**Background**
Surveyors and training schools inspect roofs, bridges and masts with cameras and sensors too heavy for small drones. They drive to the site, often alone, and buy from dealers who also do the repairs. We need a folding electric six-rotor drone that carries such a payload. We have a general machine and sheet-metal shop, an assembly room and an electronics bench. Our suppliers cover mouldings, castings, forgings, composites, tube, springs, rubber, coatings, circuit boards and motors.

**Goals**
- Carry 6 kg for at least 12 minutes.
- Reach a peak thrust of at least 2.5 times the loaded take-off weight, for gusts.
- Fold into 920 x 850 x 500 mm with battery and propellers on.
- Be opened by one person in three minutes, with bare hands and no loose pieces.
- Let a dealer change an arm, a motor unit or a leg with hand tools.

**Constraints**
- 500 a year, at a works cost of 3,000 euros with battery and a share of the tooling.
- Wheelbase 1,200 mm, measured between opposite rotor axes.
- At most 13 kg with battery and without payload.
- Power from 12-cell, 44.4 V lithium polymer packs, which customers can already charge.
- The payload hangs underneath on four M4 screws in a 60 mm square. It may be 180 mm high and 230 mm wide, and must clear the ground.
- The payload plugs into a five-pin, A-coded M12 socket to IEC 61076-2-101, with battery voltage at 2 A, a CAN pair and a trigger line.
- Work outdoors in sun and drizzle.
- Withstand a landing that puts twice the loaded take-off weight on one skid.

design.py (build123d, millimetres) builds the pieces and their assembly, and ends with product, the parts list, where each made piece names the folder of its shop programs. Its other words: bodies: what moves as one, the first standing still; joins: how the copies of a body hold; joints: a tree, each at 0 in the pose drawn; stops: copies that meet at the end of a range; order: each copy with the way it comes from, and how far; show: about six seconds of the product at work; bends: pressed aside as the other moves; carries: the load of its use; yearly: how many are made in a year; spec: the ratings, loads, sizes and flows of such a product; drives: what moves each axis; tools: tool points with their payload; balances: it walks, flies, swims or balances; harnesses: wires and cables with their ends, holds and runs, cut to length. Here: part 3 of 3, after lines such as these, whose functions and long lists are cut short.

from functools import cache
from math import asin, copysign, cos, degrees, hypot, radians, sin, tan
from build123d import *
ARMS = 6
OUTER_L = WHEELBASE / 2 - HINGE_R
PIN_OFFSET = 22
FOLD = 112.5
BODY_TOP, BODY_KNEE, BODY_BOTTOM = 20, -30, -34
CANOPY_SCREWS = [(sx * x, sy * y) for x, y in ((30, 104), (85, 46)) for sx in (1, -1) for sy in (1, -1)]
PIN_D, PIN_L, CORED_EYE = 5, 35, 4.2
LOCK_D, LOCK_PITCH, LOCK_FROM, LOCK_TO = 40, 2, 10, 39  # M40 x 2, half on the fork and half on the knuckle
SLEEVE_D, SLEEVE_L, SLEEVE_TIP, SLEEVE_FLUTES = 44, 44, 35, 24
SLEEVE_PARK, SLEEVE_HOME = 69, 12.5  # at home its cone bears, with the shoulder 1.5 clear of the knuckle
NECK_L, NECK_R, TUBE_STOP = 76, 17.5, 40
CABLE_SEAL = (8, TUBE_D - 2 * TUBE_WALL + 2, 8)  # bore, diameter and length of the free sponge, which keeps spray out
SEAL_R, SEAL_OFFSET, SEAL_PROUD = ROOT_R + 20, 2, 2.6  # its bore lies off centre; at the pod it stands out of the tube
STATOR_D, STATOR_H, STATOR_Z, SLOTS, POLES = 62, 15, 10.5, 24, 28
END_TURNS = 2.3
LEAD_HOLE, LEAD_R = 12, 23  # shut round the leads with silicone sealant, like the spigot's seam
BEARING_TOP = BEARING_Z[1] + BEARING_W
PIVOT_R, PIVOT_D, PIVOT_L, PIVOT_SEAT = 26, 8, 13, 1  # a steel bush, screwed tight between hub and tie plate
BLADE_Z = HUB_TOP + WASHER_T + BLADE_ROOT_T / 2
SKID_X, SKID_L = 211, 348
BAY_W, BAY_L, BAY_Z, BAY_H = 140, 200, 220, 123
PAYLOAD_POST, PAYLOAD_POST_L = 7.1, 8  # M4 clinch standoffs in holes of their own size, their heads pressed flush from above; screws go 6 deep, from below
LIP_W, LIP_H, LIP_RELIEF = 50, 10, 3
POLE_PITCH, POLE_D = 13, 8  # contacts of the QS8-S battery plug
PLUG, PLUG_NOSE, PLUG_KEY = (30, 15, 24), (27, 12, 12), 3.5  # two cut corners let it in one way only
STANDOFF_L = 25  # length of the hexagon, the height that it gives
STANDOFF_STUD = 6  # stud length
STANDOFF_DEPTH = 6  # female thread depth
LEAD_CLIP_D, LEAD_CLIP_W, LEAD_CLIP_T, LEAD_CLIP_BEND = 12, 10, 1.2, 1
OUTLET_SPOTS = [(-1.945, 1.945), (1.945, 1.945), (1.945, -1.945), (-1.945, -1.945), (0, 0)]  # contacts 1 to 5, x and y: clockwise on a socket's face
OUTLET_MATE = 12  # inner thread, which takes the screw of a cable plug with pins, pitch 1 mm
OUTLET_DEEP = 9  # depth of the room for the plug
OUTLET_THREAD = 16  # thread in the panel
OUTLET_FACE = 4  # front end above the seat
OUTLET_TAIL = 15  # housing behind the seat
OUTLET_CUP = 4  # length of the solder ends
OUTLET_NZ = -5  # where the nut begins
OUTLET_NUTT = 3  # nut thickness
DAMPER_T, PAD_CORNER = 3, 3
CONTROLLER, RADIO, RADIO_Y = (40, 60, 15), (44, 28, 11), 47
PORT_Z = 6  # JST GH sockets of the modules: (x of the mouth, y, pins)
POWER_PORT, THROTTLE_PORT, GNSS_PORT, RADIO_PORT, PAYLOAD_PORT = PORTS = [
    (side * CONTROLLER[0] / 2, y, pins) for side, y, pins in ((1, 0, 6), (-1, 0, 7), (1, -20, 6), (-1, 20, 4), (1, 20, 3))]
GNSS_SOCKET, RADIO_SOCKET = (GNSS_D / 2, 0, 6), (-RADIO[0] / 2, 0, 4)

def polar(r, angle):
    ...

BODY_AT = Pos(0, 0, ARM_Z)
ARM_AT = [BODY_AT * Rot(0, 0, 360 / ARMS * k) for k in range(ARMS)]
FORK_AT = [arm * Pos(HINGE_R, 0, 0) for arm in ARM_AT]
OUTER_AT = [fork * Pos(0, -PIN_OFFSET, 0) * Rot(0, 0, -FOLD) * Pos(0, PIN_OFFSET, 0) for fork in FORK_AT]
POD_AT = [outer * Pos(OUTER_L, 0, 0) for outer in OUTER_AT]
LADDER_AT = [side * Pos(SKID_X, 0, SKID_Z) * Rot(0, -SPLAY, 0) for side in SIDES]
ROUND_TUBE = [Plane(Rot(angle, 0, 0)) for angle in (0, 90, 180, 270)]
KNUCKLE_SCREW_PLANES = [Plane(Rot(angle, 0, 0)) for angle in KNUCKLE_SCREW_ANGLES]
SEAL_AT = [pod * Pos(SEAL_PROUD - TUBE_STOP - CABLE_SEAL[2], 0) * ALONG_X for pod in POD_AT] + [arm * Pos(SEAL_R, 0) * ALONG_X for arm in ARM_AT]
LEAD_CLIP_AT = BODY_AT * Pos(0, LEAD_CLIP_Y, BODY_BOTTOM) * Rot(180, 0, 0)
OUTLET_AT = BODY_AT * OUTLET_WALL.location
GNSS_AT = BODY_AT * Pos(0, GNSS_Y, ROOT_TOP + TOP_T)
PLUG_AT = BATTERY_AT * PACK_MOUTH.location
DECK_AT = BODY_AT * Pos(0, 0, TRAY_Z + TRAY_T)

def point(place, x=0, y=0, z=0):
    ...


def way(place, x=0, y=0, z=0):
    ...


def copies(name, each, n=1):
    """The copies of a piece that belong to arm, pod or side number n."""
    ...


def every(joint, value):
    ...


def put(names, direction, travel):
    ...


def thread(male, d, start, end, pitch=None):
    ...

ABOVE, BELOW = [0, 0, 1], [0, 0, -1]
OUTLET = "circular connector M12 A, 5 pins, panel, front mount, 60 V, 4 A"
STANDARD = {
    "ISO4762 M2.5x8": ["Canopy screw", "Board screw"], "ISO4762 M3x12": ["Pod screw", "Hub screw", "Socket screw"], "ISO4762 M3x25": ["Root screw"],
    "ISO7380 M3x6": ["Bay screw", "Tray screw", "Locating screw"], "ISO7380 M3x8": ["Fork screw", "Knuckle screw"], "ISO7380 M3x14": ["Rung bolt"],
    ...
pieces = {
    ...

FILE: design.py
    "Flight controller": {"bought": "flight controller with gyroscopes, accelerometers and barometer, 5 V 2.5 W", "material": "ABS", "finish": "dark grey plastic", "grams": 55},
    "Radio link": {"bought": "radio control and telemetry receiver 2.4 GHz, 5 V 1.5 W", "material": "ABS", "finish": "black plastic", "grams": 20},
    "Satellite receiver": {"bought": "GNSS receiver with compass, 5 V 0.5 W", "material": "ABS", "finish": "white plastic", "grams": 30},
    "Grommet": {"bought": "rubber grommet for a 20 mm hole, 20 x 15, 3 mm panel", "material": "rubber", "finish": "black rubber", "grams": 2.2, "flexible": True},
    "Standoff": {"bought": "male-female hexagon standoff M3 x 25 + 6, 5.5 across flats, brass", "material": "brass", "finish": "brass", "grams": 5.6,
                 "threads": [thread(True, 3, [0, 0, -0.75], [0, 0, -STANDOFF_STUD]), thread(False, 3, [0, 0, STANDOFF_L], [0, 0, STANDOFF_L - STANDOFF_DEPTH])]},
    "Rung pin": {"bought": "slotted spring pin ISO 8752 2.5 x 16, heavy duty, 4.38 kN", "material": "stainless spring steel 301", "finish": "blackened steel", "grams": 0.37, "flexible": True},
    "Hinge pin": {"bought": f"low-head shoulder screw {PIN_D} x {PIN_L}, M4", "material": "stainless steel 304", "finish": "stainless steel", "grams": 7,
                  "threads": [thread(True, 4, [0, 0, -PIN_L], [0, 0, -PIN_L - 6])]},
    "Lead clip": {"bought": "nylon P-clip 12 mm, 10 wide, M4, black", "material": "pa6", "finish": "black plastic", "grams": 0.95, "flexible": True},
    "Payload socket": {"bought": OUTLET, "material": "brass, nickel plated", "finish": "nickel", "grams": 18,
                       "threads": [thread(True, OUTLET_THREAD, [0, 0, -OUTLET_TAIL], [0, 0, 0], 1.5), thread(False, OUTLET_MATE, [0, 0, OUTLET_FACE - OUTLET_DEEP], [0, 0, OUTLET_FACE], 1)]},
    "Payload socket insert": {"bought": OUTLET, "material": "pa66", "finish": "black plastic", "grams": 2},
    "Payload socket contacts": {"bought": OUTLET, "material": "brass, gold plated", "finish": "gold", "grams": 0.96},
    "Payload socket nut": {"bought": OUTLET, "material": "brass, nickel plated", "finish": "nickel", "grams": 2.8,
                           "threads": [thread(False, OUTLET_THREAD, [0, 0, OUTLET_NZ], [0, 0, OUTLET_NZ + OUTLET_NUTT], 1.5)]},
    "Preload washer": {"bought": "wave spring washer for bearing 626, 18.6 x 15.3 x 0.25, 25 N", "material": "spring steel", "finish": "bright steel", "grams": 0.172, "flexible": True},
    "Blade wave washer": {"bought": "wave spring washer 8 x 14 x 0.15, for 8 mm shaft, 25 N", "material": "spring steel", "finish": "bright steel", "grams": 0.119, "flexible": True},
    "Pivot bush": {"bought": "precision spacer sleeve 8 x 4.1 x 13, stainless", "material": "stainless steel 304", "finish": "stainless steel", "grams": 3.8},
    "Bearing spacer": {"bought": "precision spacer sleeve 8 x 6.1 x 9, stainless", "material": "stainless steel 304", "finish": "stainless steel", "grams": 1.5},
    "Blade washer": {"bought": "NYLON M8", "finish": "black plastic"},
    "Sleeve O-ring": {"bought": "ORING 30x1.5"},
    "Insert": {"bought": "INSERT M3x6"},
    "Canopy insert": {"bought": "INSERT M2.5x6"},
    "Lead clip insert": {"bought": "INSERT M4x6"},
    **{name: {"bought": size, "finish": "stainless steel"} for size, names in STANDARD.items() for name in names},
}

inserts = copies("Insert", 4 * ARMS + 12 + 4) + copies("Canopy insert", len(CANOPY_SCREWS)) + ["Lead clip insert-1"]
joins = [
    *[[name, "Body-1", "press"] for name in inserts],  # knurled and melted in
    *[[name, "Bay floor-1", "press"] for name in copies("Floor nut", 12) + copies("Payload standoff", 4)],
    *[[name, "Bay front-1", "press"] for name in copies("Corner nut", 4)],
    *[[name, f"Skid-{n}", "press"] for n in (1, 2) for name in copies("Skid cap", 2, n)],
    *[[f"Rung-{n + level}", name, "clamp"] for n in (1, 2) for level in (0, 2) for name in copies("Leg", 2, n)],
    *[[name, f"Leg-{n}", "press"] for n in (1, 2, 3, 4) for name in copies("Rung pin", 2, n)],
    *[[name, "Avionics tray-1", "glue"] for name in ("Damping pad-1", "Radio link-1")],  # adhesive film, as in the next six
    ["Satellite receiver-1", "Top plate-1", "glue"],
    ["Battery buffer-1", "Bay front-1", "glue"],
    ["Lip pad-1", "Bay floor-1", "glue"],
    ["Flight controller-1", "Damping pad-1", "glue"],
    ["Battery mat-1", "Bay floor-1", "glue"],
    ["Canopy gasket-1", "Body-1", "glue"],
    ["Grommet-1", "Body-1", "snap"],
    *[["Payload socket insert-1", name, "glue"] for name in ("Payload socket-1", "Payload socket contacts-1")],  # potted, as sold
    ["Battery plug-1", "Battery-1", "press"],  # by its sprung contacts
    *[[name, held, "tie"] for name in copies("Battery strap", 2) for held in ("Battery-1", "Bay floor-1")],  # hook and loop
]

# Body, landing gear and bay
order = [{"put": ["Body-1"]}, put(inserts, ABOVE, 60), put("Grommet-1", BELOW, 15), put(copies("Leg socket", 4), BELOW, 20), put(copies("Socket screw", 12), BELOW, 60),
         put(["Payload socket-1", "Payload socket insert-1", "Payload socket contacts-1"], way(OUTLET_AT, z=1), 25),
         {"put": ["Payload socket nut-1"], "path": [way(OUTLET_AT, z=-17), [0, 0, 40]]}]
for n, ladder in enumerate(LADDER_AT, 1):
    up, outward, inward = way(ladder, z=1), way(ladder, 1), way(ladder, -1)
    ends = (way(ladder, y=1), way(ladder, y=-1))
    order += [
        {"group": f"ladder {n}", "steps": [
            {"put": [f"Skid-{n}"]},
            *[put(name, end, SKID_L / 2) for name, end in zip(copies("Skid tee", 2, n), ends)],
            *[put(name, end, 50) for name, end in zip(copies("Skid cap", 2, n), ends)],
            put(copies("Leg", 2, n), up, 40), put(copies("Cross bolt", 4, n), outward, 35), put(copies("Cross nut", 4, n), inward, 15),
            put(f"Rung-{n}", up, 300), put(f"Rung-{n + 2}", up, 160), *[put(copies("Rung pin", 2, 2 * n - 1 + k), end, 25) for k, end in enumerate(ends)],
            put(copies("Rung bolt", 2, n), outward, 25), put(copies("Rung nut", 2, n), inward, 15)]},
        put(f"@ladder {n}", way(ladder, z=-1), 60),
        *[put(name, end, 35) for name, end in zip(copies("Cross bolt", 2, n + 4), ends)],
        *[put(name, end, 15) for name, end in zip(copies("Cross nut", 2, n + 4), ends[::-1])],
    ]
order += [
    {"group": "bay front", "steps": [{"put": ["Bay front-1"]}, put(copies("Corner nut", 2, 1), [-1, 0, 0], 15), put(copies("Corner nut", 2, 2), [1, 0, 0], 15),
                                     put("Battery buffer-1", [0, 1, 0], 30)]},
    {"group": "bay", "steps": [
        {"put": ["Bay floor-1"]},
        *[put(copies("Floor nut", 2, n), way(ladder, -1), 10) for n, ladder in enumerate(LADDER_AT, 1)],
        put(copies("Floor nut", 12)[4:], BELOW, 10), put(copies("Payload standoff", 4), ABOVE, 15), put("Battery mat-1", ABOVE, 30), put("Lip pad-1", [0, -1, 0], 5),
        put("@bay front", ABOVE, 30), put(copies("Bay side", 2), ABOVE, 130),
        put(copies("Bay screw", 2, 1), [1, 0, 0], 15), put(copies("Bay screw", 2, 2), [-1, 0, 0], 15), put(copies("Bay screw", 12)[4:], ABOVE, 130)]},
    put("Power board-1", ABOVE, 50), put(copies("Standoff", 4), ABOVE, 50), put("Lead clip-1", BELOW, 20), put("Lead clip screw-1", BELOW, 20),
    put("@bay", BELOW, 360),
    *[put(copies("Rung bolt", 2, n + 2), way(ladder, 1), 25) for n, ladder in enumerate(LADDER_AT, 1)],
]

# Arms, motors and propellers
LOCK_TRAVEL, LOCK_TURNS = SLEEVE_PARK - SLEEVE_HOME, (LOCK_TO - SLEEVE_HOME) / LOCK_PITCH
SLEEVE_RUN = OUTER_L - NECK_L - SLEEVE_PARK - SLEEVE_L
AJAR = 45  # opened so far, an arm lets the one behind it swing past its pod
BLADE_SWING = ([-5, 226], [-5, 218])  # until its leading edge reaches the shaft's head, or its trailing edge a hub screw
ROTOR_RPM = 5400  # the controller's limit: 90 N and 2.6 N m a rotor; a loaded hover takes 30 N, 0.9 N m and 3100 rpm
bodies, joints, stops, drives, bends, motor_steps, propeller_steps = {"frame": ["Body-1"]}, [], [], [], [], [], []

for n, (arm, hinge, outer, pod) in enumerate(zip(ARM_AT, FORK_AT, OUTER_AT, POD_AT), 1):
    ahead, behind = n % ARMS + 1, (n - 2) % ARMS + 1
    arm_free = {f"fold {ahead % ARMS + 1}": AJAR, f"fold {ahead}": FOLD, f"fold {n}": FOLD}
    blades, root_seal = copies("Blade CCW" if n % 2 else "Blade CW", 2, (n + 1) // 2), f"Cable seal-{ARMS + n}"
    washers, outer_rings, inner_rings = copies("Blade washer", 4, n), copies("Bearing outer ring", 2, n), copies("Bearing inner ring", 2, n)
    bushes, wave_washers, outer_liner = copies("Pivot bush", 2, n), copies("Blade wave washer", 2, n), f"Tube liner-{ARMS + n}"
    bodies[f"arm {n}"] = [f"{name}-{n}" for name in ("Outer tube", "Hinge knuckle", "Pod base", "Pod clamp", "Locating screw", "Lamp lens", "Thermal pad", "Speed controller",
                                                     "Cable seal", "Stator base", "Bearing cover", "Stator stack", "Stator windings", "Preload washer")]
    bodies[f"arm {n}"] += copies("Pod screw", 4, n) + copies("Board screw", 2, n) + copies("Motor screw", 4, n) + copies("Knuckle screw", 4, n) + outer_rings + [outer_liner]
    bodies[f"sleeve {n}"] = [f"Lock sleeve-{n}", f"Sleeve O-ring-{n}"]
    bodies[f"rotor {n}"] = [f"{name}-{n}" for name in ("Rotor cap", "Magnet ring", "Motor shaft", "Bearing spacer", "Circlip", "Propeller hub", "Tie plate")]
    bodies[f"rotor {n}"] += copies("Hub screw", 4, n) + copies("Blade bolt", 2, n) + bushes + washers + wave_washers + inner_rings
    joins += [[f"{a}-{n}", f"{b}-{n}", how] for a, b, how in (
        ("Tube liner", "Inner tube", "glue"), ("Hinge fork", "Inner tube", "glue"), ("Hinge knuckle", "Outer tube", "glue"),
        ("Cable seal", "Outer tube", "press"), ("Pod clamp", "Outer tube", "clamp"), ("Thermal pad", "Pod base", "glue"), ("Lamp lens", "Pod base", "glue"),
        ("Stator stack", "Stator base", "glue"), ("Magnet ring", "Rotor cap", "glue"), ("Motor shaft", "Rotor cap", "press"), ("Circlip", "Motor shaft", "snap"),
        ("Bearing cover", "Stator base", "glue"))]
    joins += [[root_seal, f"Inner tube-{n}", "press"], [outer_liner, f"Outer tube-{n}", "glue"], [outer_rings[0], f"Stator base-{n}", "press"]]
    joints += [
        {"name": f"fold {n}", "type": "hinge", "on": "frame", "moves": f"arm {n}", "at": point(hinge, y=-PIN_OFFSET), "axis": ABOVE, "range": [0, FOLD],
         "after": {f"fold {ahead}": AJAR}, "holds_by": [f"Stowage clip-{behind}", f"Outer tube-{n}"]},
        # the sleeve slides freely along the tube, then screws home on to the cone
        {"name": f"lock {n}", "type": "turn-slide", "on": f"arm {n}", "moves": f"sleeve {n}", "at": point(outer, SLEEVE_PARK), "axis": way(outer, -1),
         "range": [-SLEEVE_RUN, LOCK_TRAVEL], "after": {f"fold {ahead}": AJAR, f"fold {n}": FOLD}, "holds_by": [f"Sleeve O-ring-{n}", f"Outer tube-{n}"]},
        {"name": f"spin {n}", "type": "hinge", "on": f"arm {n}", "moves": f"rotor {n}", "at": point(pod, z=BEARING_TOP / 2), "axis": ABOVE if n % 2 else BELOW, "after": arm_free},
    ]
    for k, (letter, blade, side) in enumerate(zip("ab", blades, (1, -1))):
        bodies[f"blade {n}{letter}"] = [blade]
        joints.append({"name": f"spread {n}{letter}", "type": "hinge", "on": f"rotor {n}", "moves": f"blade {n}{letter}", "at": point(pod, 0, side * PIVOT_R, BLADE_Z),
                       "axis": [0, 0, -side], "range": BLADE_SWING[(n + k) % 2], "after": arm_free, "holds_by": [washers[2 * k + 1], blade]})
    stops.append({"joint": f"fold {n}", "at": FOLD, "between": [f"Hinge knuckle-{n}", f"Hinge fork-{n}"]})
    bends.append([f"Stowage clip-{behind}", f"Outer tube-{n}"])
    drives.append({"joint": f"spin {n}", "by": [f"Stator stack-{n}", f"Magnet ring-{n}"], "rated": 1.2, "peak": 3.2, "speed": 6 * ROTOR_RPM})
    order += [
        {"group": f"inner arm {n}", "steps": [
            {"put": [f"Inner tube-{n}"]}, put(f"Tube liner-{n}", way(arm, 1), 50), put(f"Hinge fork-{n}", way(arm, 1), 60),
            *[put(copies("Fork screw", 2, 4 * n - 3 + k), way(arm * plane.location, z=1), 15) for k, plane in enumerate(ROUND_TUBE)],
            put(f"Stowage clip-{n}", way(arm, y=1), 30), put(f"Clip bolt-{n}", ABOVE, 50), put(f"Clip nut-{n}", BELOW, 15)]},
        put(f"@inner arm {n}", way(arm, 1), 60), put(f"Root clamp-{n}", ABOVE, 40),
    ]
    motor_steps += [
        {"group": f"outer arm {n}", "steps": [
            {"put": [f"Outer tube-{n}"]}, put(outer_liner, way(outer, -1), 50), put(f"Hinge knuckle-{n}", way(outer, -1), 60),
            *[put(copies("Knuckle screw", 2, 2 * n - 1 + k), way(outer * plane.location, z=1), 15) for k, plane in enumerate(KNUCKLE_SCREW_PLANES)],
            {"group": f"sleeve {n}", "steps": [{"put": [f"Lock sleeve-{n}"]}, put(f"Sleeve O-ring-{n}", way(outer, 1), 15)]},
            put(f"@sleeve {n}", way(outer, 1), 240)]},
        {"put": [f"@outer arm {n}"], "path": [way(outer, y=32), [0, 0, 120]]},
        put(f"Hinge pin-{n}", ABOVE, 50), put(f"Hinge nut-{n}", BELOW, 15),
        # The pod is soldered, shut and tried on the bench; its leads are then drawn through the open arm, plugs first.
        {"group": f"pod {n}", "steps": [
            {"put": [f"Pod base-{n}"]}, put(f"Lamp lens-{n}", BELOW, 15),
            put(f"Thermal pad-{n}", ABOVE, 40), put(f"Speed controller-{n}", ABOVE, 40), put(copies("Board screw", 2, n), ABOVE, 40),
            {"group": f"motor {n}", "steps": [
                {"put": [f"Stator base-{n}"]}, put([outer_rings[0], inner_rings[0]], BELOW, 30), put([f"Bearing spacer-{n}", f"Preload washer-{n}"], ABOVE, 30),
                put([outer_rings[1], inner_rings[1]], ABOVE, 30), put([f"Stator stack-{n}", f"Stator windings-{n}"], ABOVE, 30),
                # The bell is balanced as one; its shaft is in the upper bearing before the magnets reach the stator.
                {"group": f"bell {n}", "steps": [{"put": [f"Rotor cap-{n}"]}, put(f"Motor shaft-{n}", ABOVE, 40), put(f"Magnet ring-{n}", BELOW, 40)]},
                put(f"@bell {n}", ABOVE, 40), put(f"Circlip-{n}", way(pod, -1), 45), put(f"Bearing cover-{n}", BELOW, 15)]},
            put(f"@motor {n}", ABOVE, 40), put(copies("Motor screw", 4, n), BELOW, 30)]},
        put(f"Cable seal-{n}", way(outer, 1), 30), put(f"@pod {n}", way(outer, 1), 45), put(f"Pod clamp-{n}", ABOVE, 30),
        put(copies("Pod screw", 4, n) + [f"Locating screw-{n}"], ABOVE, 30), {"put": [root_seal], "path": [way(arm, -31), [0, 0, 45]]},
    ]
    propeller_steps += [  # the blades are paired by mass
        put(f"Propeller hub-{n}", ABOVE, 25), put(copies("Hub screw", 4, n), ABOVE, 25), put(bushes, ABOVE, 20), put(washers[0::2], ABOVE, 20), put(blades, ABOVE, 30),
        put(washers[1::2], ABOVE, 20), put(wave_washers, ABOVE, 20), put(f"Tie plate-{n}", ABOVE, 20), put(copies("Blade bolt", 2, n), ABOVE, 25),
    ]
order += [put("Top plate-1", ABOVE, 30), put(copies("Root screw", 4 * ARMS), ABOVE, 40)] + motor_steps + [
    put("Avionics tray-1", ABOVE, 40), put(copies("Tray screw", 4), ABOVE, 30), put("Damping pad-1", ABOVE, 30),
    put(["Flight controller-1", "Radio link-1", "Satellite receiver-1"], ABOVE, 30),
    put("Canopy gasket-1", ABOVE, 40), put("Canopy-1", ABOVE, 70), put(copies("Canopy screw", len(CANOPY_SCREWS)), ABOVE, 70),
    {"put": ["Battery-1"], "path": [[0, 0, LIP_H + 2], [0, 220, 0]]}, {"put": copies("Battery strap", 2), "in_place": "threaded"}, put("Battery plug-1", ABOVE, 20),
] + propeller_steps


def port(on, place, x, y, pins):
    return {"on": on, "by": f"JST GH {pins}", "at": point(place, x, y, PORT_Z), "out": [copysign(1, x), 0, 0], "row": [0, 1, 0], "keyed": "label"}


def signal_lead(name, first, second, length, through, nets):
    """A pin-to-pin lead under the canopy."""
    colours = {"+5V": "red", "GND": "black"}
    return {"name": name, "after": "Flight controller-1", "ends": {"a": first, "b": second}, "runs": [["a", length, *[point(DECK_AT, *p) for p in through], "b"]],
            "wires": [[net, f"a.{k}", f"b.{k}", f"AWG28 silicone {colours.get(net, 'white')}", 0.45 if net in colours else 0.01] for k, net in enumerate(nets.split(), 1)]}


# Supply rails
#   PACK, VBAT: 44.4 V from the battery (200 A fuse) through the power board's shunts; 50 A in a loaded hover, 240 A for seconds at full thrust.
#   ARM1 to ARM6: VBAT behind a 40 A fuse each; 8 A in hover, 40 A for seconds at full thrust.
#   PAYLOAD: VBAT behind a 3 A fuse, at the M12 socket, with the flight controller's CAN pair and trigger.
#   +5V: 3 A from the power board's converter behind a 2 A fuse, for flight controller, satellite receiver and radio link (0.9 A together).
#   +12V and +3V3: 0.1 A, made on each speed controller for its gate drivers, lamp and processor.
# Motor n hangs on speed controller n by "Motor n"; that has its supply and throttle pulses by "Arm n". There are no brakes or encoders.
# Two leads of each even motor are crossed, so that neighbouring rotors turn against each other.
# Each speed controller holds its bridge to 60 A by a shunt, and derates by a thermistor. The flight controller corrects the compass by AMPS.
# The battery's polarised plug is the isolator; the drives stop on radio disarm or when the throttle pulses fail.
CONTROLLER_AT, CUPS_AT = DECK_AT * Pos(0, 0, DAMPER_T), OUTLET_AT * Pos(0, 0, -OUTLET_TAIL - OUTLET_CUP)
VOLTS, ARM_FUSE = 44.4, 40
ARM_AMPS, PHASE_AMPS, PACK_AMPS, PAYLOAD_AMPS = 20, 23, 80, 2
harnesses = [
    {"name": "Battery lead", "after": "Standoff-1",
     "ends": {"board": {"board": "Power board-1", "ref": "J1", "out": BELOW},
              "pack": {"on": "Battery-1", "drawn": "Battery plug-1", "by": "bullet", "at": point(PLUG_AT, z=PLUG[2]), "out": ABOVE, "row": [1, 0, 0], "pitch": POLE_PITCH,
                       "amps": 110, "mm2": 16, "keyed": "two cut corners of the QS8-S housing", "fitted_in_place": True, "after": "Battery plug-1"}},
     "holds": {"clip": {"by": "Lead clip-1", "at": point(LEAD_CLIP_AT, z=LEAD_CLIP_D / 2 + LEAD_CLIP_T), "along": [0, 1, 0], "after": "Lead clip-1"}},
     "runs": [["board", 135, point(BODY_AT, z=BODY_BOTTOM), point(BODY_AT, 0, 25, -58), "clip", 112, point(PLUG_AT, 0, 22, 75), "pack"]],
     "wires": [["PACK", "board.1", "pack.1", "AWG6 silicone red", PACK_AMPS], ["GND", "board.2", "pack.2", "AWG6 silicone black", PACK_AMPS]]},
    {"name": "Payload lead", "after": "Standoff-1",
     "ends": {"socket": {"on": "Payload socket contacts-1", "by": "solder", "at": point(CUPS_AT), "out": way(CUPS_AT, z=-1),
                         "pins": {str(k): point(CUPS_AT, *spot) for k, spot in enumerate(OUTLET_SPOTS, 1)}},
              "power": {"board": "Power board-1", "ref": "J16"},
              "signal": port("Flight controller-1", CONTROLLER_AT, *PAYLOAD_PORT) | {"after": "Flight controller-1"}},
     "holds": {"fork": {"at": point(BODY_AT, 0, 76, 9), "along": [0, -1, 0]}},
     "runs": [["socket", 21, "fork", 46, "power"], ["fork", 100, point(BODY_AT, 30, 54, 13), point(DECK_AT, 44, 36, 6), "signal"]],
     "wires": [["PAYLOAD", "power.1", "socket.2", "AWG22 silicone red", PAYLOAD_AMPS], ["GND", "power.2", "socket.3", "AWG22 silicone black", PAYLOAD_AMPS],
               *[[net, f"signal.{k}", f"socket.{pin}", f"AWG28 silicone {colour}", 0.01]
                 for k, (net, pin, colour) in enumerate((("CANH", 4, "white"), ("CANL", 5, "blue"), ("TRIGGER", 1, "yellow")), 1)]]},
    signal_lead("Controller supply", {"board": "Power board-1", "ref": "J14"}, port("Flight controller-1", CONTROLLER_AT, *POWER_PORT), 38, [(32, 0, 0)],
                "+5V +5V AMPS VOLTS GND GND"),
    signal_lead("Throttle lead", {"board": "Power board-1", "ref": "J15"}, port("Flight controller-1", CONTROLLER_AT, *THROTTLE_PORT), 38, [(-32, 0, 0)],
                " ".join(f"THROTTLE{k + 1}" for k in range(ARMS)) + " GND"),
    signal_lead("Satellite lead", port("Flight controller-1", CONTROLLER_AT, *GNSS_PORT), port("Satellite receiver-1", GNSS_AT, *GNSS_SOCKET), 85,
                [(38, -52, 7)], "+5V TX>RX RX>TX SCL SDA GND"),
    signal_lead("Radio lead", port("Flight controller-1", CONTROLLER_AT, *RADIO_PORT), port("Radio link-1", DECK_AT * Pos(0, RADIO_Y), *RADIO_SOCKET), 50,
                [(-40, 34, 7)], "+5V TX>RX RX>TX GND"),
]
for n, (arm, hinge, outer, pod) in enumerate(zip(ARM_AT, FORK_AT, OUTER_AT, POD_AT), 1):
    round_pin = [point(hinge * Pos(0, -PIN_OFFSET), *polar(PIN_OFFSET - 4, 90 - share * FOLD)) for share in (0, 0.5, 1)]
    coils = {"A": 1, "B": 2, "C": 3} if n % 2 else {"A": 1, "B": 3, "C": 2}
    harnesses += [
        {"name": f"Arm {n}", "after": f"Board screw-{2 * n}",
         "ends": {"power": {"board": "Power board-1", "ref": f"J{n + 1}", "after": f"Cable seal-{ARMS + n}"},
                  "signal": {"board": "Power board-1", "ref": f"J{n + 7}", "after": f"Cable seal-{ARMS + n}"},
                  "pod": {"board": f"Speed controller-{n}", "ref": "J1", "out": way(pod, -1, 0, 0.5)}},
         "holds": {name: {"by": f"Cable seal-{k}", "at": point(SEAL_AT[k - 1], 0, -SEAL_OFFSET, CABLE_SEAL[2] / 2), "along": way(SEAL_AT[k - 1], z=1), "after": f"Cable seal-{k}"}
                   for name, k in (("root", ARMS + n), ("neck", n))},
         "runs": [["power", 32, "root"], ["signal", 55, point(arm, 60, 11, -1), "root"], {"via": ["root", 496, *round_pin, "neck"], "cover": "braid"}, ["neck", 15, "pod"]],
         "wires": [[f"ARM{n}>VBAT", "power.2", "pod.1", "AWG12 silicone red", ARM_AMPS], ["GND", "power.1", "pod.2", "AWG12 silicone black", ARM_AMPS],
                   ["GND>COMMON", "signal.2", "pod.3", "AWG26 silicone black", 0.01], [f"THROTTLE{n}>THROTTLE", "signal.1", "pod.4", "AWG26 silicone white", 0.01]]},
        {"name": f"Motor {n}", "after": f"Board screw-{2 * n}",
         "ends": {"bridge": {"board": f"Speed controller-{n}", "ref": "J2", "out": way(pod, 0, 1, 0.5)},
                  "coils": {"on": f"Stator windings-{n}", "by": "lead", "at": point(pod, LEAD_R, 0, STATOR_Z - END_TURNS), "out": BELOW, "row": way(pod, 1), "pitch": 3.7}},
         "runs": [["bridge", 62, *[point(pod, x, y, -1.5) for x, y in ((-4, -2), (-2, 8), (8, 9), (15, 5))], "coils"]],
         "wires": [[phase, f"bridge.{k}", f"coils.{coils[phase]}", "AWG14 silicone black", PHASE_AMPS] for k, phase in enumerate("ABC", 1)]},
    ]


product = {
    "name": "Folding inspection hexacopter, 1200 mm wheelbase",
    "yearly": 500,
    "pieces": pieces, "bodies": bodies, "joins": joins, "joints": joints, "stops": stops, "bends": bends, "drives": drives, "order": order, "harnesses": harnesses,
    "balances": True,
    "tools": [{"on": "Bay floor-1", "at": [0, 0, BAY_Z - PAYLOAD_POST_L], "payload_kg": 6}],
    "carries": [{"on": ["Bay floor-1"], "newtons": 60}],
    "show": [
        {"move": every("fold {}", FOLD), "seconds": 1.8},
        {"move": every("lock {}.slide", SLEEVE_PARK - LOCK_TO), "seconds": 0.4},
        {"move": every("lock {}.slide", LOCK_TRAVEL) | every("lock {}.turn", 360 * LOCK_TURNS), "seconds": 1.2},
        {"move": every("spread {}a", 90) | every("spread {}b", 90), "seconds": 1},
        {"move": every("spin {}", 1080), "seconds": 2, "steady": True},
    ],
    "spec": {"grams": 11400, "volts": VOLTS},
}
